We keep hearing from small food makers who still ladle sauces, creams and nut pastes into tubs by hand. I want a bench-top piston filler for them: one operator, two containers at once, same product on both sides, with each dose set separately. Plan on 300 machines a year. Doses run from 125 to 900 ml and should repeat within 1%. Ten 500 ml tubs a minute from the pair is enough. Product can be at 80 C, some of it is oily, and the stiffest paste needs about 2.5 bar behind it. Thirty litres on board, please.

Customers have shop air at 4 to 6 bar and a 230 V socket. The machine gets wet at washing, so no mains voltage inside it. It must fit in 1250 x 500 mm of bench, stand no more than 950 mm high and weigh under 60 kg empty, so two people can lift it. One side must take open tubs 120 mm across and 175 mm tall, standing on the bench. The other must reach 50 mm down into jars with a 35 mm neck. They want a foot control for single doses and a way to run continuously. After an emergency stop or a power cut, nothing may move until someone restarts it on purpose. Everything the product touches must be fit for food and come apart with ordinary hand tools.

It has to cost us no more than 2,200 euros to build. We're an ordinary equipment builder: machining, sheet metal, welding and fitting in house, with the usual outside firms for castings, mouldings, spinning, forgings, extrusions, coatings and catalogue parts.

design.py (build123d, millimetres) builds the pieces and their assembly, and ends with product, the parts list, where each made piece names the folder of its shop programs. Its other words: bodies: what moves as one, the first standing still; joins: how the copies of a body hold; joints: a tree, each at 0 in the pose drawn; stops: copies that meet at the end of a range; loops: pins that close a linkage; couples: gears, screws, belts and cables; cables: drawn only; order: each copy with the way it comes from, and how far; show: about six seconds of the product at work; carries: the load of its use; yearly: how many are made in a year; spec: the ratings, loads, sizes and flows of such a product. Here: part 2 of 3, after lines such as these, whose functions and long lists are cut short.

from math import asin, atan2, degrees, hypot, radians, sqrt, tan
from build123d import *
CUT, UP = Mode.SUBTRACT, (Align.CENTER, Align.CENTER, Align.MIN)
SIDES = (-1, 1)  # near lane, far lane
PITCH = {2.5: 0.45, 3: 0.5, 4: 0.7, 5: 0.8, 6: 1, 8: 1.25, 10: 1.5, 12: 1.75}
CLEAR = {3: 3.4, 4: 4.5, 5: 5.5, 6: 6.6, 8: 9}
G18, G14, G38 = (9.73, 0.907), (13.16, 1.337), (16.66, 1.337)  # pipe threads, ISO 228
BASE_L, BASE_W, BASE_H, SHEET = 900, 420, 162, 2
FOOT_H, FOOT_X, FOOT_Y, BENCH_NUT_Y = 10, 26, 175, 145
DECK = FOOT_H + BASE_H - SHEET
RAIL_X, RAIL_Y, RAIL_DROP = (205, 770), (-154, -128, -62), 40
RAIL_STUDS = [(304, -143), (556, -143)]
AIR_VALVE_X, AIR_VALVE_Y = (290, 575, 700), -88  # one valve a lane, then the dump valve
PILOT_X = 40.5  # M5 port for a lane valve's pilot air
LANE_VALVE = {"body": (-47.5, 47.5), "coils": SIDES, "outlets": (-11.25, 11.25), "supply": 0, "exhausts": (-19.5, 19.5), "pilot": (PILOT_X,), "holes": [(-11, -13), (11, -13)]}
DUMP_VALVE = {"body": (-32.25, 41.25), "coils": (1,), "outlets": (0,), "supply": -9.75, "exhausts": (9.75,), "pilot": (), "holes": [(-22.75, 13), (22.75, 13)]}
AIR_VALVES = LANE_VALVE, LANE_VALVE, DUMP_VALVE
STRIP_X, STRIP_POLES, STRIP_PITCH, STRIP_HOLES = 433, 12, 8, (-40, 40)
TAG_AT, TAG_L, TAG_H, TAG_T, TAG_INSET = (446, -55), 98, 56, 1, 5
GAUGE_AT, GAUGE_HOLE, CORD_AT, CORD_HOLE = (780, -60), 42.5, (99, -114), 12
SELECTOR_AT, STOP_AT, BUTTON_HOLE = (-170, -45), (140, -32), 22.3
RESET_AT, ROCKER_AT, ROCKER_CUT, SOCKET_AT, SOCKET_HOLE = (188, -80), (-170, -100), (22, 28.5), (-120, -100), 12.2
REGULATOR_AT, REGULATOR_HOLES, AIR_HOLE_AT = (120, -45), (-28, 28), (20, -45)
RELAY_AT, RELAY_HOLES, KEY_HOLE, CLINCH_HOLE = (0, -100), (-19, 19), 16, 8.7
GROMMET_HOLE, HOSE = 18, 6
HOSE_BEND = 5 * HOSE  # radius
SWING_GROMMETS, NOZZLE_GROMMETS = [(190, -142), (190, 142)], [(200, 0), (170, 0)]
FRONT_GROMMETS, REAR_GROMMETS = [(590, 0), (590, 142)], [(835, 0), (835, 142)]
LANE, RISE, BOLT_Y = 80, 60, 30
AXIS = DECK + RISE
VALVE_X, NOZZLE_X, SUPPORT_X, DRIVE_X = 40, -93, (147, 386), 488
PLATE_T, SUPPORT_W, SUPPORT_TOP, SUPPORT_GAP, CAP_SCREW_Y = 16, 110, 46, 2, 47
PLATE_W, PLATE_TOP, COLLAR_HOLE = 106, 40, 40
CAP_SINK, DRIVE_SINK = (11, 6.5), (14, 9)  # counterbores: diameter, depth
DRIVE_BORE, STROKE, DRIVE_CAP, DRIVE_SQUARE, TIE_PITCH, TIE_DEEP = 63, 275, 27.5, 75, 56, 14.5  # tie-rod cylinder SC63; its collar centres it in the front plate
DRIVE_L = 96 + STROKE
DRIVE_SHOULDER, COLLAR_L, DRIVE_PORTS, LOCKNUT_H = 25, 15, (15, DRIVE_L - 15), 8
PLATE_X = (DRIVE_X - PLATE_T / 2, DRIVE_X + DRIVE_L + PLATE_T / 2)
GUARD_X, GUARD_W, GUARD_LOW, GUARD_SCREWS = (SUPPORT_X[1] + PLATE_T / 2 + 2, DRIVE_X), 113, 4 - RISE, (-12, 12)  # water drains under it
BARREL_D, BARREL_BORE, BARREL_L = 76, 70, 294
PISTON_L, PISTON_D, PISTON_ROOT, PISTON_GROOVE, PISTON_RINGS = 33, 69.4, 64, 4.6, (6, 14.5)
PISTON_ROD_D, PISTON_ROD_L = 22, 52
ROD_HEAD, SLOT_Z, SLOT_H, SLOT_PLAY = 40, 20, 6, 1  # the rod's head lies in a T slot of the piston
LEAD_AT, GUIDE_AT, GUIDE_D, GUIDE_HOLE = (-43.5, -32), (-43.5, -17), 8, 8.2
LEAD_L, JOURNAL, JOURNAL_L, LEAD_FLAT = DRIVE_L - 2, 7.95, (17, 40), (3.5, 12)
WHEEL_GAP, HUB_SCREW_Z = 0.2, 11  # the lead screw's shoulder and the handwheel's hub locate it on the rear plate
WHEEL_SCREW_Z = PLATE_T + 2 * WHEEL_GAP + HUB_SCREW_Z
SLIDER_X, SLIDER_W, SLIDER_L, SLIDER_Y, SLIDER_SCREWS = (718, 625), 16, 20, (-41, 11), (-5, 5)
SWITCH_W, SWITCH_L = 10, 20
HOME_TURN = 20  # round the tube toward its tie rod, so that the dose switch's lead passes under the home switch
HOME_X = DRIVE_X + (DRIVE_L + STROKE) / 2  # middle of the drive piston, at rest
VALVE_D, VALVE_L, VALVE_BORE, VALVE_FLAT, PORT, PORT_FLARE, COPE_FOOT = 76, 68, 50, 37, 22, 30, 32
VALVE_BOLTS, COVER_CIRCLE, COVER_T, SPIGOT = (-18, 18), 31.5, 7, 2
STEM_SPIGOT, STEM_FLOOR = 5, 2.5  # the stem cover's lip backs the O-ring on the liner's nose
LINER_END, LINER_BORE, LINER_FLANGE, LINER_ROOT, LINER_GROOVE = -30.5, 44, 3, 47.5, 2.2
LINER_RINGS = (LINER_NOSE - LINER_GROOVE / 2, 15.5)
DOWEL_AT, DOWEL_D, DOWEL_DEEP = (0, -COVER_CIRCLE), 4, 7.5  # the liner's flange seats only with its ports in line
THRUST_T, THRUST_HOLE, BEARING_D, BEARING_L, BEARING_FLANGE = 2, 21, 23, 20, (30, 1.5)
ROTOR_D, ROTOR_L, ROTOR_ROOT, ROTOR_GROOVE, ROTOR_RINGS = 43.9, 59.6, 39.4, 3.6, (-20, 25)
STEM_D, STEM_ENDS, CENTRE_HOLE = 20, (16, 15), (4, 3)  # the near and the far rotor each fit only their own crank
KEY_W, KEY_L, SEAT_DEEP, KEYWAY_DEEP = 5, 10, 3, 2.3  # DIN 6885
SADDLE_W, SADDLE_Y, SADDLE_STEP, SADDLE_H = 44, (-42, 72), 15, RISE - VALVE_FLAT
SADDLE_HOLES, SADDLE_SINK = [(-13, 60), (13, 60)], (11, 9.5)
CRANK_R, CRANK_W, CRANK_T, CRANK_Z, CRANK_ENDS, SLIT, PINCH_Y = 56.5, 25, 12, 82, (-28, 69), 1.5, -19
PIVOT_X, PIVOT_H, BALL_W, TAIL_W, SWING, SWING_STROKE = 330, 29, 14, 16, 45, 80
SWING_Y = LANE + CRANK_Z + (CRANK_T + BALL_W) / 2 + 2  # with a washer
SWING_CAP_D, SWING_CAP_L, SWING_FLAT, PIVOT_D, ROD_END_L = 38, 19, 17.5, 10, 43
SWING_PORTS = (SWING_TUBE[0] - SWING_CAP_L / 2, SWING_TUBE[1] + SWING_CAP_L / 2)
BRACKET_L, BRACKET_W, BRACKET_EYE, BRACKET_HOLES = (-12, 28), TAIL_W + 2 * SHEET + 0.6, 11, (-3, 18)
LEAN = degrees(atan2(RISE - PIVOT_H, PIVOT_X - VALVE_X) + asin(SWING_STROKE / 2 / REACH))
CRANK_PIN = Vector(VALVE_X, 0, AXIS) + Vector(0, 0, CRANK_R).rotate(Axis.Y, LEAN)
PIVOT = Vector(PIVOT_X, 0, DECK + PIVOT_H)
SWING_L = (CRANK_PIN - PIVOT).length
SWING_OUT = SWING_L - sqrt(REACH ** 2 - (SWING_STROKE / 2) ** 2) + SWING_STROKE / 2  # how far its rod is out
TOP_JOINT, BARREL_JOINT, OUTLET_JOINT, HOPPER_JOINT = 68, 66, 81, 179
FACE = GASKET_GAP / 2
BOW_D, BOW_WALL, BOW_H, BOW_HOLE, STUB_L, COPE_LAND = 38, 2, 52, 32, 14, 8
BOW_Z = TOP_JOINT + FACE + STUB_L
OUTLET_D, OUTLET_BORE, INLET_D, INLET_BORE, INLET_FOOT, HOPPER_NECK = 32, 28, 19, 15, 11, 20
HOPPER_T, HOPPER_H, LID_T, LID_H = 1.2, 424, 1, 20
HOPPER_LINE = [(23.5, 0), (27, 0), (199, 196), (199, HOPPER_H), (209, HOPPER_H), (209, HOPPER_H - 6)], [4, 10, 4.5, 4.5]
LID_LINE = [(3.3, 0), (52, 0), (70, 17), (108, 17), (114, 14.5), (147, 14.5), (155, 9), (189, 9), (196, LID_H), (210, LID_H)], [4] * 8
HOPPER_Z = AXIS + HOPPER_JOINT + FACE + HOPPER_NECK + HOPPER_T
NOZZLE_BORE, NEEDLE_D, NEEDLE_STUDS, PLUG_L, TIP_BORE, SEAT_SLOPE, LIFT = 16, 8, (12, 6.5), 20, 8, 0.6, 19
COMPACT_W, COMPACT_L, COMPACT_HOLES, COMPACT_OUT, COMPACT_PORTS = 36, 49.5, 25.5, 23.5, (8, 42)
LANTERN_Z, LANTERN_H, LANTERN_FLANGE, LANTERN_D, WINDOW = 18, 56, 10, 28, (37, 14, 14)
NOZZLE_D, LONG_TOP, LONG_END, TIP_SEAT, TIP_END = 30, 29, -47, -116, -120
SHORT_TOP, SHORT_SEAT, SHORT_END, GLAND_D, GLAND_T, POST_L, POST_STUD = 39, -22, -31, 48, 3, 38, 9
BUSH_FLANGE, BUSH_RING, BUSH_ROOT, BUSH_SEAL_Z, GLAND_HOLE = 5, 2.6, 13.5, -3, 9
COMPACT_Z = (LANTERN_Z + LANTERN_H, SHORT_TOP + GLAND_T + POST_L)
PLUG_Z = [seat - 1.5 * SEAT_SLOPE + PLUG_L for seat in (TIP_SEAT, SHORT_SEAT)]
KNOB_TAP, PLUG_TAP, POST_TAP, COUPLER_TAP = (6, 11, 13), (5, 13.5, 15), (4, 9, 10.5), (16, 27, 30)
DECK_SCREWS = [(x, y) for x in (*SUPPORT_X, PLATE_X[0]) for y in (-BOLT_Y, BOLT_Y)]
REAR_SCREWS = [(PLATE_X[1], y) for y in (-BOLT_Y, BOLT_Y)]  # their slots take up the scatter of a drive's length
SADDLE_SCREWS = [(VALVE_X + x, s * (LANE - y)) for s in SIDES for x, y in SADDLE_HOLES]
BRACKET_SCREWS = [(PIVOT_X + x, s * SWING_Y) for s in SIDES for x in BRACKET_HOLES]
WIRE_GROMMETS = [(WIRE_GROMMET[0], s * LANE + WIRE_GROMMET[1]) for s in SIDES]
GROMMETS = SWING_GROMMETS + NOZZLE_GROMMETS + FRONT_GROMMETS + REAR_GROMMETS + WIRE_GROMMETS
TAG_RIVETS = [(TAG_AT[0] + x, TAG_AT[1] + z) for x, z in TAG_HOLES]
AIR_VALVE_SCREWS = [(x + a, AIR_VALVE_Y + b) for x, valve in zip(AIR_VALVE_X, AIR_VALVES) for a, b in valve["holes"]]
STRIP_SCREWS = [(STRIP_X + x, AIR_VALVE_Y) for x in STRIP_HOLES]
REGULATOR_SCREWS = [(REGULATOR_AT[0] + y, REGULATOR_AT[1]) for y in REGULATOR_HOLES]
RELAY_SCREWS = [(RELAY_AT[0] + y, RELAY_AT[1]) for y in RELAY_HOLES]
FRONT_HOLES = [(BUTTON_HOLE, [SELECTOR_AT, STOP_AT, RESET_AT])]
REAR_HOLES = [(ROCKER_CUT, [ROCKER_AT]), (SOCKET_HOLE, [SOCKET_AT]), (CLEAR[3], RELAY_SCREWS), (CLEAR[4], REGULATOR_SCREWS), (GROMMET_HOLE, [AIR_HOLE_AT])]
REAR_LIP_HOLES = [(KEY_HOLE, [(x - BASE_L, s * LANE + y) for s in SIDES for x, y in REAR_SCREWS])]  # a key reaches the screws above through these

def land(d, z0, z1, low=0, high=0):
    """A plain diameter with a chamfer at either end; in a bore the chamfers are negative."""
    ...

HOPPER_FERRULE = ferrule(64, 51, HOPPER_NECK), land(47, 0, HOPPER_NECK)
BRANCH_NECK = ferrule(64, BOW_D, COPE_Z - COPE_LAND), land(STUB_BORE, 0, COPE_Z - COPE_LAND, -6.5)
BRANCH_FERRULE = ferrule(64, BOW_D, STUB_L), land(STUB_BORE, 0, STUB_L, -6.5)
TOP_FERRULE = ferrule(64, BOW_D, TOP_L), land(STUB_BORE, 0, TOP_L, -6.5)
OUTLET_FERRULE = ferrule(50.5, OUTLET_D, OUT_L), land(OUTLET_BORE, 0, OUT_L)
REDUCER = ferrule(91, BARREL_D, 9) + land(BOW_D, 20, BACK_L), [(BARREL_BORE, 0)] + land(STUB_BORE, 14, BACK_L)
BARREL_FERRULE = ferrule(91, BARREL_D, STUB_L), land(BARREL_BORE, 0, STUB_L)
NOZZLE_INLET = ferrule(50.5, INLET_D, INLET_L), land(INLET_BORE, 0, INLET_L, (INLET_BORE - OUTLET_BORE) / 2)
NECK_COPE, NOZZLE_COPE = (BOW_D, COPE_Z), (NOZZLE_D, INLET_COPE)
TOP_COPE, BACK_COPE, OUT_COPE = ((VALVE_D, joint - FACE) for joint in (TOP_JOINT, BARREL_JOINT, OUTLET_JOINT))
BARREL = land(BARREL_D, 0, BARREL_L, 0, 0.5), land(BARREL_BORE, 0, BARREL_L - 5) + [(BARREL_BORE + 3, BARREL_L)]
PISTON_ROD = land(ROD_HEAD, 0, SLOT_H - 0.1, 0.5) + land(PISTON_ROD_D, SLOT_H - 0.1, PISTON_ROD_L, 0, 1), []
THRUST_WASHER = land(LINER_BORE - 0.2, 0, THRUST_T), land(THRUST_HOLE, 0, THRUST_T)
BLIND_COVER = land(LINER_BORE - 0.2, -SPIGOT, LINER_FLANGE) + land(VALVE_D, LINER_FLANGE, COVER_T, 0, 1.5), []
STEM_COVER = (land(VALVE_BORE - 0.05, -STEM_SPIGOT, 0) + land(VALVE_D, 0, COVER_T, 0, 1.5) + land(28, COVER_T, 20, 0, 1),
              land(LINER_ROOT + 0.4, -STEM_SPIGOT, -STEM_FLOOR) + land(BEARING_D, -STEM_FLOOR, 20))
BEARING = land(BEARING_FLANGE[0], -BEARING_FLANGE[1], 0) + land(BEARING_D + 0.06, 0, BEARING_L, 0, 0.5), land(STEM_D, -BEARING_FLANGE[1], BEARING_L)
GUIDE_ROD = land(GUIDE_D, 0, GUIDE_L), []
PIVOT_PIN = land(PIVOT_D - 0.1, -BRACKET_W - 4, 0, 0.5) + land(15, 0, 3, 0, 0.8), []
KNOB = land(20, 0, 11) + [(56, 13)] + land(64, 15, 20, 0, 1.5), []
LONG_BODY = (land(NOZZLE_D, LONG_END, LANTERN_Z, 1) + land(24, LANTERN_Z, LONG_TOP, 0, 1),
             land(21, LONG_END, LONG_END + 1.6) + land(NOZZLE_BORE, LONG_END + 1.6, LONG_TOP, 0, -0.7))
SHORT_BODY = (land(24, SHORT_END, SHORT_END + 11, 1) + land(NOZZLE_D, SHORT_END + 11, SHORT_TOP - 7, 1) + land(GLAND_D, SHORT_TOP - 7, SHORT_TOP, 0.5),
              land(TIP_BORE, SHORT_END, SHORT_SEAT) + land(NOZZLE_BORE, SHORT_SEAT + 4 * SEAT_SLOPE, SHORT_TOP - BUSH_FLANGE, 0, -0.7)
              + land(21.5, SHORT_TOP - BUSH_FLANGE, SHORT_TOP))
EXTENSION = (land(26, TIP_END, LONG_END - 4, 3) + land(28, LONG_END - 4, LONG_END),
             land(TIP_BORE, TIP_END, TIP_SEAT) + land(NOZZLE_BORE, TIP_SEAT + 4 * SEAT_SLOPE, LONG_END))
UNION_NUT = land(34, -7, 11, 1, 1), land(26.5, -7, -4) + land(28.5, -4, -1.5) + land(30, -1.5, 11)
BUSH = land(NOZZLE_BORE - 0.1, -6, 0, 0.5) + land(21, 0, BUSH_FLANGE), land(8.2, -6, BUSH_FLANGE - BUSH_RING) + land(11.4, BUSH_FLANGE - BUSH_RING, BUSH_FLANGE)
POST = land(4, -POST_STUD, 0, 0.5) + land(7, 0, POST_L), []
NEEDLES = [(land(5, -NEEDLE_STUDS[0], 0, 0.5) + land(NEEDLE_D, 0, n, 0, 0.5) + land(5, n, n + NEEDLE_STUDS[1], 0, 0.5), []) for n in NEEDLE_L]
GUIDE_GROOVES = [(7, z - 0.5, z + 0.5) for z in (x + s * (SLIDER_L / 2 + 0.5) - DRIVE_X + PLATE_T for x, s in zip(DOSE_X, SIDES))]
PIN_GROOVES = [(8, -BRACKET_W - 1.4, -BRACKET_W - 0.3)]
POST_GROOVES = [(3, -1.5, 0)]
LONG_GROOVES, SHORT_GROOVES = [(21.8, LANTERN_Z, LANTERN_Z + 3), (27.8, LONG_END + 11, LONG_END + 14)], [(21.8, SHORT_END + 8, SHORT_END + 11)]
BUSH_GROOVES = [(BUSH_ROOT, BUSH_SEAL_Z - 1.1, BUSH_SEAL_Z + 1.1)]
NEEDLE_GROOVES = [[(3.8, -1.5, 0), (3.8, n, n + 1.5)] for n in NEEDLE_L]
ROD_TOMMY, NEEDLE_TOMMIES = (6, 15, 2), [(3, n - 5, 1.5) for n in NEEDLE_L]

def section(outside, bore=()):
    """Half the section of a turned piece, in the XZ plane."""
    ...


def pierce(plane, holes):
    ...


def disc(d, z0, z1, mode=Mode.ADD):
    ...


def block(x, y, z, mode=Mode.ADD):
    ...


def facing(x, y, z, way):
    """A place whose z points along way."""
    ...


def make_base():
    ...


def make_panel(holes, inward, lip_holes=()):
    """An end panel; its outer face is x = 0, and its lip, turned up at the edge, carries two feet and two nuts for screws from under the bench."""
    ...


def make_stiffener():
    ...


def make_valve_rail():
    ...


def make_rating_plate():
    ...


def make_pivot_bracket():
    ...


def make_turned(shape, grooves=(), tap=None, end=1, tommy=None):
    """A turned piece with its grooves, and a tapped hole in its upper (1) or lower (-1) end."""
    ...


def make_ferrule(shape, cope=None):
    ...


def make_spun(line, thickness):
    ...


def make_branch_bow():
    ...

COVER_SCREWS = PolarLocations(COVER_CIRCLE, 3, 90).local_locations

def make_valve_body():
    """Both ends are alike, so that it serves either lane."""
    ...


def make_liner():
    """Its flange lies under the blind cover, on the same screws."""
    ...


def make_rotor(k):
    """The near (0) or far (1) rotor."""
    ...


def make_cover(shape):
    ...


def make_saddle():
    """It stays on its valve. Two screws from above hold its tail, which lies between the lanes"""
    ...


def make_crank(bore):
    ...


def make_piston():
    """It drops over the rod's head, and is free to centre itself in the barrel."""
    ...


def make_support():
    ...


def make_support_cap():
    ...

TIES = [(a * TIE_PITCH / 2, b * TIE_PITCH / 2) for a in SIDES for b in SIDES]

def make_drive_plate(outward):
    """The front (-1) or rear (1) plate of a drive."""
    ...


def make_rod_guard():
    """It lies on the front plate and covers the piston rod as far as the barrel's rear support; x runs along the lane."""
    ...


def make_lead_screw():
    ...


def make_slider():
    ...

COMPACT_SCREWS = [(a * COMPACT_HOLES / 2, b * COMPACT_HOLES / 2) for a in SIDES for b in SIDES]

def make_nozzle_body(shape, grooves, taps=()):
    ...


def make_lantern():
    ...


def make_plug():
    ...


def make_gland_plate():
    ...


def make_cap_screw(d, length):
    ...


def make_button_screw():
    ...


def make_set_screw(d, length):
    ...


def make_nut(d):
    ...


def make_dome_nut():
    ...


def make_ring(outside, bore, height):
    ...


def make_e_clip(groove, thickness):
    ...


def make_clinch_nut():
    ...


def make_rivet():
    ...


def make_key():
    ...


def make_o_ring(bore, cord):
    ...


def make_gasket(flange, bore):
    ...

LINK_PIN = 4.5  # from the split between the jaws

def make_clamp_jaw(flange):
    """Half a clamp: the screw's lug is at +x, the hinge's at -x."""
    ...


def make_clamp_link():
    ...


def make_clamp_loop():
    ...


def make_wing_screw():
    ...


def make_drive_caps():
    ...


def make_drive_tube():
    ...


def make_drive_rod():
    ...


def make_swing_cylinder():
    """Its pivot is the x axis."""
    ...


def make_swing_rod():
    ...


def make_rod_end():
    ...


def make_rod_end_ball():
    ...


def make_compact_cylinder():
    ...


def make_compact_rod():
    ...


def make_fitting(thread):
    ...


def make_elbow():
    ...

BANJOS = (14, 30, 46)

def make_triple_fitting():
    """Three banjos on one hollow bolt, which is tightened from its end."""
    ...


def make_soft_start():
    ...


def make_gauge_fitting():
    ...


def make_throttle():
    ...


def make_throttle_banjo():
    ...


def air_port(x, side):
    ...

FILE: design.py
def air_ports(outlets, supply, exhausts, pilot, **_):
    return ([(G14, air_port(x, 1)) for x in outlets] + [(G14, air_port(supply, -1))] + [(G18, air_port(x, -1)) for x in exhausts]
            + [((5, PITCH[5]), air_port(x, -1)) for x in pilot])

def make_air_valve(body, coils, outlets, supply, exhausts, pilot, holes):
    """It hangs under z = 0, with its outlets toward +y."""
    with BuildPart() as valve:
        block(body, (-17.5, 17.5), (-22, 0))
        for s in coils:
            block(sorted((s * body[1], s * (body[1] + 29))), (-12.5, 42.5), (-21.5, -0.5))  # coil and plug
            with Locations(facing(s * body[1], 2, -11, (s, 0, 0))):
                disc(14, 29, 37)  # coil nut
        for size, at in air_ports(outlets, supply, exhausts, pilot):
            with Locations(at):
                disc(size[0], -10, 0, CUT)
        with Locations(*holes):
            Hole(4.3 / 2)
    return valve.part


def make_silencer():
    return make_turned((land(G18[0], -6, 0) + land(13, 0, 4) + [(11, 4), (8, 18)], []))


def make_regulator():
    """Upright; its back is x = 0, and the air runs toward -y."""
    with BuildPart() as body:
        block((0, 42), (-20, 20), (-16, 16))
        block((0, 2), (-35, 35), (-10, 10))
        with Locations((22, 0)):
            disc(34, -68, 0)  # bowl
            disc(28, 0, 50)  # knob
        pierce(Plane.YZ, [(CLEAR[4], [(y, 0) for y in REGULATOR_HOLES])])
        with Locations(*[facing(22, s * 20, 0, (0, s, 0)) for s in SIDES]):
            disc(G14[0], -10, 0, CUT)
    return body.part


def make_shut_off():
    return make_turned((land(G14[0], -8, 0) + land(18, 0, 10) + land(26, 10, 38, 2, 2) + land(18, 38, 48) + land(12, 48, 68, 0, 2), land(7, -8, 68)))


def make_gauge():
    return make_turned((land(G18[0], -42, -32) + land(14, -32, -24) + land(42, -24, 0, 2) + land(52, 0, 5, 0, 2), land(3, -42, -30) + land(0, -30, 1) + land(41, 1, 5)))


def make_gauge_dial():
    with BuildPart() as dial:
        disc(40.9, 1, 1.6)
        Hole(0.8)
        with Locations((0, 0, 1.6)):
            with PolarLocations(16.5, 11, -45, 270, endpoint=True):
                Box(4, 0.8, 0.6, mode=CUT)
    return dial.part


def make_gauge_pointer():
    with BuildPart() as pointer:
        with BuildSketch(Plane.XY.offset(1.6)):
            Circle(2)
            Polygon((5, 4), (4, 5), (-11, -11), align=None)
        extrude(amount=0.6)
        disc(1.5, 1, 1.6)
    return pointer.part


# Bought handwheel, controls and small fittings

def make_handwheel():
    with BuildPart() as wheel:
        revolve(section(land(17, 0, 42) + [(53, 42), (53, 30)] + land(63, 30, 50, 1.5, 3)), Axis.Z)
        with Locations((0, 0, 40)):
            with PolarLocations(32.1, 24):
                Cylinder(1.5, 24, mode=CUT)  # grip flutes
        with Locations((0, -21)):
            disc(14, 50, 72)
        fillet(wheel.edges().sort_by(Axis.Z)[-1], 3)
        disc(8, 0, 25, CUT)
        with Locations(facing(0, 0, HUB_SCREW_Z, (0, 1, 0))):
            disc(4, 0, 10, CUT)  # M4
    return wheel.part


def make_switch():
    with BuildPart() as switch:
        Box(SWITCH_W, SWITCH_W, SWITCH_L, align=UP)
    return switch.part


SWITCH_AT = LEAD_AT[0] + (SLIDER_W - SWITCH_W) / 2  # from the cylinder's axis
HOME_SEAT = Rot(0, 0, -HOME_TURN) * Pos(SWITCH_AT, 0)
TIE_SCREW, HOME_SCREW = facing(-TIE_PITCH / 2, TIE_PITCH / 2, 6, (-1, 0, 0)), HOME_SEAT * facing(0, -SWITCH_W / 2, 6, (0, -1, 0))


def make_switch_bracket():
    """It hooks over the tie rod at -x, +y, and holds a switch on the tube."""
    x, t = SWITCH_W / 2, TIE_PITCH / 2
    jaw = [(HOME_SEAT * Pos(at)).position for at in ((x - 13, 7), (x - 13, -11), (x, -11), (x, x))]
    with BuildPart() as bracket:
        with BuildSketch():
            Polygon(*jaw, (4 - t, t), (7 - t, t), (7 - t, t + 8), (-t - 10, t + 8), (-t - 10, t - 4), align=None)
            with Locations((-t, t)):
                Circle(4, mode=CUT)
            with Locations((-t, t - 6)):
                Rectangle(8, 12, mode=CUT)
            with Locations(HOME_SEAT):
                Rectangle(SWITCH_W, SWITCH_W, mode=CUT)
        extrude(amount=12)
        with Locations(TIE_SCREW):
            disc(4, 0, 12, CUT)  # M4
        with Locations(HOME_SCREW):
            disc(3, 0, 6, CUT)  # M3
    return bracket.part


def make_button_collar():
    return make_turned((land(22, -16, 0) + land(29, 0, 11, 0, 1), [(0, -16), (0, -2)] + land(16.2, -2, 11)))


def make_contact_block():
    with BuildPart() as contacts:
        block((-15, 15), (-20, 20), (-45, -SHEET))
        disc(22, -18, 0, CUT)
    return contacts.part


def make_selector_knob():
    with BuildPart() as knob:
        disc(16, 3, 11)
        disc(23, 11, 15)
        with BuildSketch(Plane.XY.offset(15)):
            SlotOverall(24, 8, rotation=45)
        extrude(amount=15, taper=4)
    return knob.part


def make_legend_plate():
    with BuildPart() as plate:
        with BuildSketch():
            with Locations((0, 10)):
                RectangleRounded(30, 50, 2)
            Circle(BUTTON_HOLE / 2, mode=CUT)
        extrude(amount=1.5)
    return plate.part


def make_stop_head():
    return make_turned((land(16, 3, 16) + land(22, 16, 22) + land(40, 22, 39, 2, 6), []))


def make_rocker_housing():
    """It has a barb at each side."""
    x, y, deep = ROCKER_CUT[0] / 2 - 0.1, ROCKER_CUT[1] / 2 - 0.1, 17
    with BuildPart() as housing:
        block((-x - 1.6, x + 1.6), (-y - 1.6, y + 1.6), (0, 2.5))
        block((-x, x), (-y, y), (-deep, 0))
        with BuildSketch(Plane.XZ):
            Polygon((x, -8), (x + 0.6, -SHEET), (-x - 0.6, -SHEET), (-x, -8), align=None)
        extrude(amount=4, both=True)
        block((2 - x, x - 2), (2 - y, y - 2), (8 - deep, 3), CUT)
    return housing.part


def make_rocker():
    x, y = ROCKER_CUT[0] / 2 - 2.1, ROCKER_CUT[1] / 2 - 2.1
    with BuildPart() as rocker:
        with BuildSketch(Plane.YZ):
            Polygon((-y, -9), (y, -9), (y, 3), (0, 4), (-y, 7.5), align=None)
        extrude(amount=x, both=True)
    return rocker.part


POLES = [facing((k - (STRIP_POLES - 1) / 2) * STRIP_PITCH, 0, -5, (0, 1, 0)) for k in range(STRIP_POLES)]


def make_terminal_strip():
    with BuildPart() as body:
        block((-47.5, 47.5), (-8.25, 8.25), (-13, 0))
        with Locations(*[(x, 0) for x in STRIP_HOLES]):
            Hole(2.7 / 2)
        with Locations(*POLES):
            Hole(3.4 / 2)
            disc(4.4, -5, 5, CUT)
    return body.part


def make_relay():
    with BuildPart() as relay:
        block((-14, 14), (-10.75, 10.75), (0, 36))
        block((-22, 22), (-6, 6), (0, 2))
        with Locations(*[(x, 0) for x in RELAY_HOLES]):
            Hole(CLEAR[3] / 2)
    return relay.part


def make_supply_socket():
    return make_turned((land(12, -14, 0) + land(13.8, 0, 2), land(0, -14, -8) + land(5.7, -8, 2)))


def make_power_supply():
    with BuildPart() as case:
        Box(88, 52, 37, align=UP)
        fillet(case.edges().filter_by(Axis.X), 4)
    return case.part


def make_pedal():
    with BuildPart() as pedal:
        with BuildSketch(Plane.XZ):
            Polygon((-57, 0), (57, 0), (57, 30), (30, 30), (-57, 22), align=None)
        extrude(amount=32.5, both=True)
    return pedal.part


def make_grommet(hole, bore, flange, barb):
    return make_turned(([(hole, -SHEET - 2), (hole + barb, -SHEET)] + land(hole, -SHEET, 0) + land(flange, 0, 2, 0, 1), land(bore, -SHEET - 2, 2)))


def make_foot():
    return make_turned(([(21, -FOOT_H), (25, 0)] + land(6, 0, 18, 0, 0.6), []))


# Places

ALONG, ACROSS, DOWN = Location(Plane.YZ), Rot(90, 0, 0), Rot(180, 0, 0)
X, Y, Z = Vector(1, 0, 0), Vector(0, 1, 0), Vector(0, 0, 1)
deck, under = Pos(0, 0, DECK), Pos(0, 0, DECK - SHEET)
shelf = under * Pos(0, 0, -RAIL_DROP - SHEET)
near_wall, rear_wall = deck * Pos(0, -BASE_W / 2) * ACROSS, deck * Pos(BASE_L, 0) * ALONG
selector, stop, reset = (deck * ALONG * Pos(at) * Rot(0, 180, 0) for at in (SELECTOR_AT, STOP_AT, RESET_AT))
rocker, inlet, relay = rear_wall * Pos(ROCKER_AT), rear_wall * Pos(SOCKET_AT), rear_wall * Pos(*RELAY_AT, -SHEET) * DOWN
gauge = near_wall * Pos(GAUGE_AT)
gauge_fitting = gauge * DOWN * Pos(0, 0, 35)
regulator = deck * Pos(BASE_L, *REGULATOR_AT)
air_valves = [shelf * Pos(x, AIR_VALVE_Y) for x in AIR_VALVE_X]
terminals = shelf * Pos(STRIP_X, AIR_VALVE_Y)
supplies = [at * air_port(valve["supply"], -1) for at, valve in zip(air_valves, AIR_VALVES)] + [regulator * facing(22, -20, 0, -Y)]
triples, silencers = ([at * air_port(x, side) for at, valve in zip(air_valves, AIR_VALVES) for x in valve[ports]] for ports, side in (("outlets", 1), ("exhausts", -1)))
soft_start, triples[4] = triples[4], triples[4] * Pos(0, 0, 45)
triples.append(supplies.pop(2))  # the dump valve's inlet, where the pilot air branches off
pilots = [at * air_port(PILOT_X, -1) * Rot(0, 0, turn) for at, turn in zip(air_valves, (60, 0))]
feet = [Pos(x, s * FOOT_Y, FOOT_H) for x in (FOOT_X, BASE_L - FOOT_X) for s in SIDES]
pedal, power_supply = Pos(140, -80, 0), Pos(800, 250, 0)

lanes = [Pos(0, s * LANE, AXIS) for s in SIDES]


def along(x):
    return [lane * Pos(x, 0) * ALONG for lane in lanes]


supports = [lane * Pos(x, 0) * ALONG for lane in lanes for x in SUPPORT_X]
drives, plates = along(DRIVE_X), along(PLATE_X[0]) + along(PLATE_X[1])
rear_screws = [under * Pos(x, s * LANE + y, -SHEET) * DOWN for s in SIDES for x, y in REAR_SCREWS]
rod_x = DRIVE_X - DRIVE_SHOULDER - LOCKNUT_H - PISTON_ROD_L
pistons, guides = along(rod_x - SLOT_Z), [d * Pos(*GUIDE_AT, -PLATE_T) for d in drives]
leads = [d * Pos(*LEAD_AT, DRIVE_L - LEAD_L - WHEEL_GAP) for d in drives]
wheels = [at * Pos(0, 0, LEAD_L) for at in leads]
sliders = [lane * Pos(x, 0) * ALONG * Pos(LEAD_AT[0], 0) for lane, x in zip(lanes, SLIDER_X)]
switches = [at * Pos((SLIDER_W - SWITCH_W) / 2, 0, SLIDER_L / 2 - SWITCH_L) for at in sliders]
homes = [at * Rot(0, 0, turn) for at, turn in zip(along(HOME_X - SWITCH_L / 2), (0, -90))]
home_switches = [at * HOME_SEAT for at in homes]
throttles = [lane * Pos(DRIVE_X + x, 0, DRIVE_SQUARE / 2) * Rot(0, 0, turn) for lane in lanes for x, turn in zip(DRIVE_PORTS, (25, 90))]

valves = [lane * Pos(VALVE_X, 0) * ACROSS for lane in lanes]
hands = [Rot(0, 0, 0), Rot(0, 180, 0)]  # each stem points outboard

ends = [v * hand * Pos(0, 0, VALVE_L / 2) for v, pair in zip(valves, (hands, hands[::-1])) for hand in pair]
liners = [at * Pos(0, 0, -VALVE_L / 2) for at in ends[1::2]]
saddles = [deck * Pos(VALVE_X, s * LANE) * Rot(0, 0, 90 * s + 90) for s in SIDES]
rotors = [v * Rot(0, 0, SWING) * hand for v, hand in zip(valves, hands)]
cranks = [v * Rot(0, 0, -LEAN) * Pos(0, 0, -s * CRANK_Z) for v, s in zip(valves, SIDES)]
swings = [Location(Plane(PIVOT + Y * s * SWING_Y, -Y, CRANK_PIN - PIVOT)) for s in SIDES]
balls = [facing(*CRANK_PIN + Y * s * SWING_Y, Y * s) for s in SIDES]
pins = [Pos(PIVOT + Y * s * (SWING_Y + BRACKET_W / 2)) * Rot(-90 * s, 0, 0) for s in SIDES]
swing_fittings = [at * facing(0, SWING_FLAT, z, Y) for at in swings for z in SWING_PORTS]

# Clamp joints: z runs along the pipe, the screw's lug is at +x
tops = [lane * Pos(VALVE_X, 0, TOP_JOINT) * Rot(0, 0, turn) for lane, turn in zip(lanes, (70, 100))]
backs = [at * Rot(0, 180, 0) for at in along(VALVE_X + BARREL_JOINT)]
outlets = [at * Rot(0, 180, 0) for at in along(VALVE_X - OUTLET_JOINT)]
neck = Pos(VALVE_X, 0, AXIS + HOPPER_JOINT)
clamps = [(at, 64) for at in (*tops, neck * Rot(0, 0, 110))] + [(at, 91) for at in backs] + [(at, 50.5) for at in outlets]
ahead, behind = Pos(0, 0, FACE), DOWN * Pos(0, 0, FACE)
lid = Pos(VALVE_X, 0, HOPPER_Z + HOPPER_H - LID_H + LID_T)
near, far = nozzles = [lane * Pos(NOZZLE_X, 0) for lane in lanes]
compacts = [at * Pos(0, 0, z) for at, z in zip(nozzles, COMPACT_Z)]
bushes = [near * Pos(0, 0, LONG_TOP), far * Pos(0, 0, SHORT_TOP - BUSH_FLANGE)]
plugs = [at * Pos(0, 0, z) for at, z in zip(nozzles, PLUG_Z)]
elbows = [at * Pos(0, COMPACT_W / 2, z) * Rot(-90, 0, 0) for at in compacts for z in COMPACT_PORTS]
# Where the hoses run in pairs
swing_pairs = [Pos(x + 10, y, DECK + 32) * Rot(0, 25, 0) for x, y in SWING_GROMMETS]
nozzle_pairs = [[Pos(16, s * 43, 328 + 8 * s) * Rot(0, 97, 0), Pos(x - 66, s * 15, 301) * Rot(0, 110, 0)] for s, (x, _) in zip(SIDES, NOZZLE_GROMMETS)]


def facing_axis(way, cope):
    """The place of a ferrule that stands that way on a round body about z."""
    return Location(Plane(way * cope[1], way.cross(Z), -way))


def copies(piece, places):
    return [at * piece for at in places]


def jaws(size):
    return copies(make_clamp_jaw(size), [at * flip for at, flange in clamps if flange == size for flip in (Pos(), DOWN)])


if __name__ == "__main__":
    assembly = Compound(children=[
        deck * make_base(),  # Base-1
        deck * make_panel(FRONT_HOLES, 1),  # Front panel-1
        deck * Pos(BASE_L, 0) * make_panel(REAR_HOLES, -1, REAR_LIP_HOLES),  # Rear panel-1
        *copies(make_stiffener(), [under * Pos(0, s * LANE) for s in SIDES]),  # Stiffener
        *copies(make_foot(), feet),  # Foot
        *copies(make_nut(6), [at * Pos(0, 0, SHEET) for at in feet]),  # Foot nut
        near_wall * Pos(TAG_AT) * make_rating_plate(),  # Rating plate-1
        *copies(make_rivet(), [near_wall * Pos(*at, TAG_T) for at in TAG_RIVETS]),  # Rivet
        *copies(make_grommet(GROMMET_HOLE, 14, 22, 2), [deck * Pos(at) for at in GROMMETS] + [rear_wall * Pos(AIR_HOLE_AT)]),  # Grommet
        near_wall * Pos(CORD_AT) * make_grommet(CORD_HOLE, 6, 17, 1),  # Cord grip-1
        pedal * make_pedal(),  # Pedal-1
        gauge * make_gauge(),  # Gauge-1
        gauge * make_gauge_dial(),  # Gauge dial-1
        gauge * make_gauge_pointer(),  # Gauge pointer-1
        gauge * Pos(0, 0, -SHEET - 6) * make_ring(50, 42, 6),  # Gauge nut-1
        gauge_fitting * make_gauge_fitting(),  # Gauge fitting-1
        selector * make_legend_plate(),  # Legend plate-1
        selector * Pos(0, 0, 1.5) * make_button_collar(),  # Selector collar-1
        selector * Pos(0, 0, 1.5) * make_selector_knob(),  # Selector knob-1
        selector * make_contact_block(),  # Selector contacts-1
        stop * make_button_collar(),  # Stop collar-1
        stop * make_stop_head(),  # Stop head-1
        stop * make_contact_block(),  # Stop contacts-1
        reset * make_button_collar(),  # Reset collar-1
        reset * make_turned((land(16, 3, 15, 0, 1), [])),  # Reset head-1
        reset * make_contact_block(),  # Reset contacts-1
        rocker * make_rocker_housing(),  # Power switch-1
        rocker * make_rocker(),  # Rocker-1
        power_supply * make_power_supply(),  # Power supply-1
        inlet * make_supply_socket(),  # Supply socket-1
        inlet * DOWN * Pos(0, 0, SHEET) * make_nut(12),  # Socket nut-1
        relay * make_relay(),  # Relay-1
        *copies(make_cap_screw(3, 8), [rear_wall * Pos(at) for at in RELAY_SCREWS]),  # Relay screw
        *copies(make_nut(3), [relay * Pos(x, 0, 2) for x in RELAY_HOLES]),  # Relay nut
        regulator * make_regulator(),  # Filter regulator-1
        *copies(make_cap_screw(4, 10), [rear_wall * Pos(*at, 2) for at in REGULATOR_SCREWS]),  # Regulator screw
        *copies(make_nut(4), [rear_wall * Pos(*at, -SHEET) * DOWN for at in REGULATOR_SCREWS]),  # Regulator nut
        regulator * facing(22, 20, 0, Y) * make_shut_off(),  # Air shut-off-1
        under * make_valve_rail(),  # Valve rail-1
        *copies(make_cap_screw(5, 10), [under * Pos(*at, -SHEET) * DOWN for at in RAIL_STUDS]),  # Rail screw
        *copies(make_dome_nut(), [deck * Pos(at) for at in RAIL_STUDS]),  # Dome nut
        *copies(make_air_valve(**LANE_VALVE), air_valves[:2]),  # Solenoid valve
        air_valves[2] * make_air_valve(**DUMP_VALVE),  # Dump valve-1
        *copies(make_cap_screw(4, 30), [shelf * Pos(*at, -22) * DOWN for at in AIR_VALVE_SCREWS]),  # Solenoid screw
        *copies(make_nut(4), [shelf * Pos(*at, SHEET) for at in AIR_VALVE_SCREWS]),  # Solenoid nut
        *copies(make_fitting(G14[0]), supplies),  # Supply fitting
        soft_start * make_soft_start(),  # Soft-start valve-1
        *copies(make_triple_fitting(), triples),  # Triple fitting
        *copies(make_silencer(), silencers),  # Silencer
        terminals * make_terminal_strip(),  # Terminal strip-1
        *copies(make_ring(4.4, 2.8, 10), [terminals * at * Pos(0, 0, -5) for at in POLES]),  # Terminal
        *copies(make_cap_screw(2.5, 20), [shelf * Pos(*at, -13) * DOWN for at in STRIP_SCREWS]),  # Strip screw
        *copies(make_nut(2.5), [shelf * Pos(*at, SHEET) for at in STRIP_SCREWS]),  # Strip nut
        *copies(make_drive_caps(), drives),  # Drive caps
        *copies(make_drive_tube(), drives),  # Drive tube
        *copies(make_drive_rod(), drives),  # Drive rod
        *copies(make_drive_plate(-1), plates[:2]),  # Front plate
        *copies(make_drive_plate(1), plates[2:]),  # Rear plate
        *copies(make_cap_screw(8, 20), [p * facing(x, y, s * (PLATE_T / 2 - DRIVE_SINK[1]), Z * s) for p, s in zip(plates, (-1, -1, 1, 1)) for x, y in TIES]),  # Drive screw
        *copies(make_cap_screw(6, 16), [under * Pos(x, s * LANE + y, -SHEET) * DOWN for s in SIDES for x, y in DECK_SCREWS]),  # Deck screw
        *copies(make_ring(12, 6.4, 1.6), rear_screws),  # Rear washer
        *copies(make_cap_screw(6, 16), [at * Pos(0, 0, 1.6) for at in rear_screws]),  # Rear screw
        *copies(make_throttle(), throttles),  # Throttle
        *copies(make_throttle_banjo(), throttles),  # Throttle banjo
        *copies(make_lead_screw(), leads),  # Lead screw
        *copies(make_handwheel(), [at * Pos(0, 0, PLATE_T + 2 * WHEEL_GAP) for at in wheels]),  # Handwheel
        *copies(make_set_screw(4, 5), [at * facing(0, LEAD_FLAT[0] + 5, WHEEL_SCREW_Z, Y) for at in wheels]),  # Wheel screw
        *copies(make_turned(GUIDE_ROD, GUIDE_GROOVES), guides),  # Guide rod
        *copies(make_e_clip(7, 0.9), [at * Rot(0, 0, 90) * Pos(0, 0, z + 0.05) for at in guides for _, z, _ in GUIDE_GROOVES]),  # Stop clip
        *copies(make_set_screw(5, 6), [p * facing(GUIDE_AT[0] - GUIDE_D / 2 - 6, GUIDE_AT[1], 0, -X) for p in plates]),  # Guide screw
        *copies(make_slider(), sliders),  # Slider
        *copies(make_cap_screw(4, 6), [at * facing(-GUIDE_D / 2 - 6, GUIDE_AT[1], 0, -X) for at in sliders]),  # Slider screw
        *copies(make_switch(), switches),  # Dose switch
        *copies(make_cap_screw(3, 8), [at * facing((SLIDER_W - SWITCH_W) / 2, SWITCH_W / 2 + 8, z, Y) for at in sliders for z in SLIDER_SCREWS]),  # Switch screw
        *copies(make_switch_bracket(), homes),  # Switch bracket
        *copies(make_cap_screw(4, 8), [at * TIE_SCREW * Pos(0, 0, 12) for at in homes]),  # Tie-rod screw
        *copies(make_switch(), home_switches),  # Home switch
        *copies(make_set_screw(3, 6), [at * HOME_SCREW * Pos(0, 0, 6) for at in homes]),  # Home screw
        *copies(make_nut(16), along(rod_x + PISTON_ROD_L)),  # Drive locknut
        *copies(make_turned(PISTON_ROD, tap=COUPLER_TAP, tommy=ROD_TOMMY), along(rod_x)),  # Piston rod
        *copies(make_piston(), pistons),  # Piston
        *copies(make_o_ring(PISTON_ROOT, 3.5), [at * Pos(0, 0, z) for at in pistons for z in PISTON_RINGS]),  # Piston O-ring
        *copies(make_support(), supports),  # Support
        *copies(make_support_cap(), supports),  # Support cap
        *copies(make_cap_screw(6, 50), [at * facing(s * CAP_SCREW_Y, SUPPORT_TOP - CAP_SINK[1], 0, Y) for at in supports for s in SIDES]),  # Support screw
        *copies(make_rod_guard(), lanes),  # Rod guard
        *copies(make_cap_screw(6, 12), [lane * Pos(PLATE_X[0], y, PLATE_TOP + SHEET) for lane in lanes for y in GUARD_SCREWS]),  # Guard screw
        *copies(make_turned(BARREL), [at * behind * Pos(0, 0, STUB_L) for at in backs]),  # Barrel
        *copies(make_ferrule(BARREL_FERRULE), [at * behind for at in backs]),  # Barrel ferrule
        *copies(make_saddle(), saddles),  # Saddle
        *copies(make_clinch_nut(), [under * Pos(at) * DOWN for at in SADDLE_SCREWS]
                + [Pos(x, s * BENCH_NUT_Y, FOOT_H + SHEET) for x in (FOOT_X, BASE_L - FOOT_X) for s in SIDES]),  # Clinch nut
        *copies(make_cap_screw(6, 25), [deck * Pos(*at, SADDLE_STEP) for at in SADDLE_SCREWS]),  # Saddle screw
        *copies(make_cap_screw(6, 20), [at * Pos(0, y, SADDLE_SINK[1]) * DOWN for at in saddles for y in VALVE_BOLTS]),  # Valve screw
        *copies(make_valve_body(), valves),  # Valve body
        *copies(make_ferrule(TOP_FERRULE, TOP_COPE), [v * facing_axis(Y, TOP_COPE) for v in valves]),  # Top ferrule
        *copies(make_ferrule(REDUCER, BACK_COPE), [v * facing_axis(X, BACK_COPE) for v in valves]),  # Reducer

        *copies(make_ferrule(OUTLET_FERRULE, OUT_COPE), [v * facing_axis(-X, OUT_COPE) for v in valves]),  # Outlet ferrule
        *copies(make_liner(), liners),  # Liner
        *copies(make_turned((land(DOWEL_D, 0, 10, 0.4, 0.4), [])), [at * Pos(*DOWEL_AT, -DOWEL_DEEP) for at in ends[1::2]]),  # Liner dowel
        *copies(make_o_ring(LINER_ROOT, 1.5), [at * Pos(0, 0, z) for at in liners for z in LINER_RINGS]),  # Liner O-ring
        rotors[0] * make_rotor(0),  # Rotor-1
        rotors[1] * make_rotor(1),  # Far rotor-1
        *copies(make_o_ring(ROTOR_ROOT, 2.62), [at * Pos(0, 0, z) for at in rotors for z in ROTOR_RINGS]),  # Rotor O-ring

        *copies(make_turned(THRUST_WASHER), [at * Pos(0, 0, -SPIGOT - THRUST_T) for at in ends[1::2]]),  # Thrust washer
        *copies(make_cover(STEM_COVER), ends[::2]),  # Stem cover
        *copies(make_turned(BEARING), [at * Pos(0, 0, -STEM_FLOOR) for at in ends[::2]]),  # Stem bush
        *copies(make_cover(BLIND_COVER), ends[1::2]),  # Blind cover
        *copies(make_button_screw(), [end * at * Pos(0, 0, COVER_T) for end in ends for at in COVER_SCREWS]),  # Cover screw
        *copies(make_key(), [at * Rot(0, 0, 90) * Pos(end / 2 - SEAT_DEEP, 0) for at, end in zip(cranks, STEM_ENDS)]),  # Key
        cranks[0] * make_crank(STEM_ENDS[0]),  # Crank-1
        cranks[1] * make_crank(STEM_ENDS[1]),  # Far crank-1
        *copies(make_cap_screw(5, 20), [at * facing(-CRANK_W / 2, PINCH_Y, 0, -X) for at in cranks]),  # Pinch screw
        *copies(make_pivot_bracket(), [deck * Pos(PIVOT_X, s * SWING_Y) for s in SIDES]),  # Pivot bracket
        *copies(make_cap_screw(5, 12), [deck * Pos(*at, SHEET) for at in BRACKET_SCREWS]),  # Bracket screw
        *copies(make_nut(5), [under * Pos(at) * DOWN for at in BRACKET_SCREWS]),  # Bracket nut
        *copies(make_turned(PIVOT_PIN, PIN_GROOVES), pins),  # Pivot pin
        *copies(make_e_clip(8, 1), [at * Rot(0, 0, 90 * s + 90) * Pos(0, 0, PIN_GROOVES[0][1] + 0.05) for at, s in zip(pins, SIDES)]),  # E-clip
        *copies(make_swing_cylinder(), swings),  # Valve cylinder
        *copies(make_swing_rod(), [at * Pos(0, 0, SWING_OUT) for at in swings]),  # Valve cylinder rod
        *copies(make_fitting(G18[0]), swing_fittings),  # Cylinder fitting
        *copies(make_nut(10), [at * Pos(0, 0, SWING_L - ROD_END_L) * DOWN for at in swings]),  # Rod locknut
        *copies(make_rod_end(), [at * Pos(0, 0, SWING_L) for at in swings]),  # Rod end
        *copies(make_rod_end_ball(), balls),  # Rod end ball
        *copies(make_ring(20, 10.5, 2), [at * Pos(0, 0, -BALL_W / 2 - 2) for at in balls]),  # Crank washer
        *copies(make_cap_screw(10, 35), [at * Pos(0, 0, BALL_W / 2) for at in balls]),  # Crank screw
        *copies(make_nut(10), [at * Pos(0, 0, -BALL_W / 2 - 2 - CRANK_T) * DOWN for at in balls]),  # Crank locknut
        *copies(make_gasket(64, 47), [*tops, neck]),  # Gasket 64
        *copies(make_gasket(91, BARREL_BORE), backs),  # Gasket 91
        *copies(make_gasket(50.5, OUTLET_BORE), outlets),  # Gasket 50
        *jaws(64),  # Clamp jaw 64
        *jaws(91),  # Clamp jaw 91
        *jaws(50.5),  # Clamp jaw 50
        *copies(make_clamp_link(), [at * Pos(-flange / 2 - 10, 0) for at, flange in clamps]),  # Clamp link
        *copies(make_turned((land(3.01, -8.5, 8.5, 0.4, 0.4), [])), [at * Pos(-flange / 2 - 10, s * LINK_PIN) for at, flange in clamps for s in SIDES]),  # Clamp pin
        *copies(make_clamp_loop(), [at * Pos(flange / 2 + 14, 0) for at, flange in clamps]),  # Clamp loop
        *copies(make_wing_screw(), [at * Pos(flange / 2 + 14, 12) * Rot(-90, 0, 0) for at, flange in clamps]),  # Wing screw
        *copies(make_ferrule(BRANCH_FERRULE), [at * ahead for at in tops]),  # Branch ferrule
        Pos(VALVE_X, 0, AXIS + BOW_Z) * make_branch_bow(),  # Branch bow-1
        neck * behind * make_ferrule(BRANCH_NECK, NECK_COPE),  # Branch neck-1
        neck * ahead * make_ferrule(HOPPER_FERRULE),  # Hopper ferrule-1
        Pos(VALVE_X, 0, HOPPER_Z) * make_spun(HOPPER_LINE, HOPPER_T),  # Hopper-1
        lid * make_spun(LID_LINE, LID_T),  # Lid-1
        lid * make_turned(KNOB, tap=KNOB_TAP, end=-1),  # Lid knob-1
        lid * Pos(0, 0, -LID_T) * DOWN * make_cap_screw(6, 10),  # Knob screw-1
        *copies(make_ferrule(NOZZLE_INLET, NOZZLE_COPE), [at * facing_axis(X, NOZZLE_COPE) for at in nozzles]),  # Nozzle inlet
        near * make_nozzle_body(LONG_BODY, LONG_GROOVES),  # Long nozzle body-1
        near * Pos(0, 0, LANTERN_Z) * make_lantern(),  # Lantern-1
        near * Pos(0, 0, LONG_END + 0.8) * make_o_ring(17, 2),  # Union O-ring-1
        near * make_turned(EXTENSION),  # Nozzle extension-1
        near * Pos(0, 0, LONG_END) * make_turned(UNION_NUT),  # Union nut-1
        plugs[0] * make_turned(NEEDLES[0], NEEDLE_GROOVES[0], tommy=NEEDLE_TOMMIES[0]),  # Long needle-1
        far * make_nozzle_body(SHORT_BODY, SHORT_GROOVES, COMPACT_SCREWS),  # Short nozzle body-1
        far * Pos(0, 0, SHORT_TOP) * make_gland_plate(),  # Gland plate-1
        *copies(make_turned(POST, POST_GROOVES, POST_TAP), [far * Pos(*at, SHORT_TOP + GLAND_T) for at in COMPACT_SCREWS]),  # Post
        plugs[1] * make_turned(NEEDLES[1], NEEDLE_GROOVES[1], tommy=NEEDLE_TOMMIES[1]),  # Short needle-1
        *copies(make_plug(), plugs),  # Plug
        *copies(make_turned(BUSH, BUSH_GROOVES), bushes),  # Needle bush
        *copies(make_o_ring(BUSH_ROOT, 1.5), [at * Pos(0, 0, BUSH_SEAL_Z) for at in bushes]),  # Bush O-ring
        *copies(make_o_ring(NEEDLE_D, 2), [at * Pos(0, 0, BUSH_FLANGE - BUSH_RING / 2) for at in bushes]),  # Needle O-ring
        *copies(make_compact_cylinder(), compacts),  # Nozzle cylinder
        *copies(make_compact_rod(), compacts),  # Nozzle cylinder rod
        *copies(make_cap_screw(4, 50), [c * Pos(*at, COMPACT_L - 7) for c in compacts for at in COMPACT_SCREWS]),  # Nozzle screw
        *copies(make_elbow(), elbows + pilots),  # Elbow
    ])


# Hoses and wires

def point(place, x=0, y=0, z=0):
    return (place * Pos(x, y, z)).position


def cable(d, finish, *points, corners=(), start="frame"):
    """A hose or wire that begins on the body start and curves through the points; then it runs from corner to corner, round bends of HOSE_BEND."""
    line, course = [Vector(p) for p in (*points, *corners)], []
    for k, (last, p, ahead) in enumerate(zip([line[0], *line], line, [*line[1:], line[-1]])):
        if len(points) <= k < len(line) - 1:
            into, out = (p - last).normalized(), (ahead - p).normalized()
            leg = HOSE_BEND * tan(radians(into.get_angle(out)) / 2)
            course += [(p - into * leg, into), (p + out * leg, out)]
        else:
            course.append((p, (ahead - last).normalized()))
    return {"d": d, "finish": finish, "through": [[start if k < 2 else "frame", p, way] for k, (p, way) in enumerate(course)]}


def hose(*points, **more):
    return cable(HOSE, "#08a6dc plastic", *points, **more)


def wire(colour, *points, **more):
    return cable(1.6, colour + " plastic", *points, **more)  # 0.5 mm2


def cable_tie(place):
    return cable(2, "black plastic", *[point(place, x, y) for x, y in ((0, 4), (-4, 4), (-7, 0), (-4, -4), (4, -4), (7, 0), (4, 4), (-1, 4))])


def down(grommet, dx=0, dy=0, deep=50):
    return [(grommet[0] + dx, grommet[1] + dy, DECK + z) for z in (14, 0, -deep)]


def drop(grommet, dx, run):
    """Corners of a hose below a grommet; of a pair, one runs above the other."""
    return [Vector(p) + Z * 2 * dx for p in ((grommet[0] + dx, grommet[1], LOW + 5), *run)]


def socket(triple, k, *way):
    """Corners of a hose that comes this way and rises into one of a triple fitting's sockets; its last bend ends at the mouth."""
    mouth = point(triple, 24, 0, BANJOS[k])
    gap = Vector(way[-1]) - mouth
    out = hypot(gap.X, gap.Y) - HOSE_BEND
    turn = radians(90) + atan2(gap.Z, out) + asin(HOSE_BEND / hypot(gap.Z, out))
    return [*way, mouth - Z * HOSE_BEND * tan(turn / 2), mouth + Z * 2]


def supply(k):
    """The last corner of a hose, and its end in a supply fitting."""
    return [point(supplies[k], z=50), point(supplies[k], z=16)]


def pole(k, side):
    """The way into a clamp of the terminal strip; none takes more than two cores."""
    return [point(terminals * POLES[k], z=side * z) - Z * low for z, low in ((30, 22), (20, 2), (3, 0))]


LOW = DECK - 70  # height of the runs under the deck
# Corners that lead the near and the far lane's hoses past the valves and one another
SWING_RUNS, NOZZLE_RUNS, FEED_RUNS = ([], [(290, 60, 125)]), ([], [(300, 35, 125)]), ((650, -140, 85), (670, -150, 95))
FRONT_RUNS, REAR_RUNS = ([(400, -40, 125)], []), ([(500, -90, 95)], [(630, -10, 85)])
PILOT_RUNS = [(600, -135, 72)], []
LIVE, MINUS, START, COILS = (0, 1, 2), (3, 4, 5), (6, 7), ((8, 9), (10, 11))  # poles of the terminal strip; those of a kind are linked


def tag(unit, x, y, z):
    """The way into a terminal at the back of a switch, socket or relay."""
    return [point(unit, x, y, z + (22 if z > 0 else -22)), point(unit, x, y, z)]


def feed(k, *way):
    """A hose from the dump valve's outlet."""
    end, *corners = socket(triples[4], k, *way[::-1])[::-1]
    return hose(end, corners=corners)


def pilot_hose(k):
    """Pilot air from ahead of the dump valve and the soft start, so that Reset shifts the spool before the cylinders get air."""
    return hose(point(pilots[k], 20, 0, 12), corners=socket(triples[5], 1 - k, point(pilots[k], 55, 0, 12), *PILOT_RUNS[k]))


def coil_wires(k, end, plus, minus):
    plug = air_valves[k] * Pos(end * (AIR_VALVES[k]["body"][1] + 29), 32, -11)
    return [wire(colour, point(plug, -8 * end, 0, 5 * s), point(plug, 6 * end, 0, s), point(plug, 10 * end, -8, s - 36), *to)
            for colour, s, to in zip(("red", "blue"), SIDES, (plus, minus))]


def lane_hoses(k):
    s = SIDES[k]
    fill, suck = triples[2 * k:2 * k + 2]  # the outlet that is live while the lane fills, and while it sucks
    tail, nose = swing_fittings[2 * k:2 * k + 2]
    front, rear = throttles[2 * k:2 * k + 2]
    runs = [feed(1 - k, FEED_RUNS[k], *supply(k))]
    x, y = SWING_GROMMETS[k]
    for fitting, rise, arch, tied, dx, line in ((nose, 31, [(224, s * 170, 319), (294, s * 142, 297)], 47, -3.1, fill), (tail, 53, [(288, s * 149, 279), (250, s * 140, 262)], 7, 3.1, suck)):
        loop = [point(fitting, z=rise), *arch, point(swing_pairs[k], dx, 0, tied), (x + dx, y, DECK + 10)]
        runs.append(hose(point(fitting, z=16), corners=loop + socket(line, k, *drop((x, y), dx, SWING_RUNS[k])), start=f"valve cylinder {k + 1}"))
    x, y = NOZZLE_GROMMETS[k]
    for elbow, rise, dx, line in zip(elbows[2 * k:2 * k + 2], (0, 7), (-3.1, 3.1), (fill, suck)):
        runs.append(hose(point(elbow, 20, 0, 12), point(elbow, 45 + 10 * k, 0, 12 - 8 * k), *[point(at, -dx) for at in nozzle_pairs[k]], (x - 15 + dx, y, 260 + rise),
                         *down((x, y), dx)[:2], corners=socket(line, 1 - k, *drop((x, y), dx, NOZZLE_RUNS[k]))))
    x, y = FRONT_GROMMETS[k]
    runs.append(hose(point(front, 26, 0, 12), point(front, 48, 0, 16), (x - 12, s * LANE + 42, 277), (x + 4, y, 235), *down((x, y))[:2],
                     corners=socket(suck, 2, *drop((x, y), 0, FRONT_RUNS[k]))))
    x, y = REAR_GROMMETS[k]
    runs.append(hose(point(rear, 26, 0, 12), corners=[point(rear, 52 + 8 * k, 0, 12), (x, y, DECK + 40), *socket(fill, 2, *drop((x, y), 0, REAR_RUNS[k]))]))
    return runs

def lane_wires(k):
    """The home switch passes the start signal to the coil that fills; the dose switch, or the reset button, passes live to the coil that sucks."""
    lane, (x, y) = lanes[k], WIRE_GROMMETS[k]
    home = home_switches[k], "frame", START[1], [point(home_switches[k], *((-14, -14, 50), (-8, 9, 33))[k]), point(lane, x + 35, 60 * SIDES[k], (-22, 35)[k]), point(lane, x + 15, 56 * SIDES[k], -42)]
    dose = switches[k], f"slider {k + 1}", LIVE[1], [point(lane, x - 20, -60, 0), point(lane, x, -58, -40)]
    runs = [wire("black", *tag(reset, 10 * SIDES[k], -12, -44)[::-1], *pole(COILS[k][1], 1))]
    for end, own, (switch, body, source, bight) in zip(SIDES, COILS[k], (home, dose)):
        lead = [point(switch, z=SWITCH_L - 1), point(switch, -2, 0, SWITCH_L + 8), *bight, *down((x, y), 0, -2 * end, 30), (x + 15, y, LOW + 22), (x, 55, LOW + 22), (480, 45, LOW + 10)]
        runs += [cable(1.6, "grey plastic", *[Vector(p) + Vector(0, 0.6, 0.6) * core for p in lead], *pole(to, 1), start=body) for core, to in zip(SIDES, (source, own))]
        runs += coil_wires(k, end, pole(own, -1), pole(MINUS[1 + k], 1))
    return runs


cord = [point(pedal, 56, 0, 15), point(pedal, 85, -20, 15), (238, -185, 30), (215, -240, 10), (160, -258, 4), point(near_wall, CORD_AT[0] + 20, CORD_AT[1] - 24, 36)]
cord_runs = [[*[point(near_wall, *CORD_AT, z) for z in (22, -40)], point(terminals * POLES[k], z=-82), pole(k, -1)[-1]] for k in (START[0], LIVE[2])]
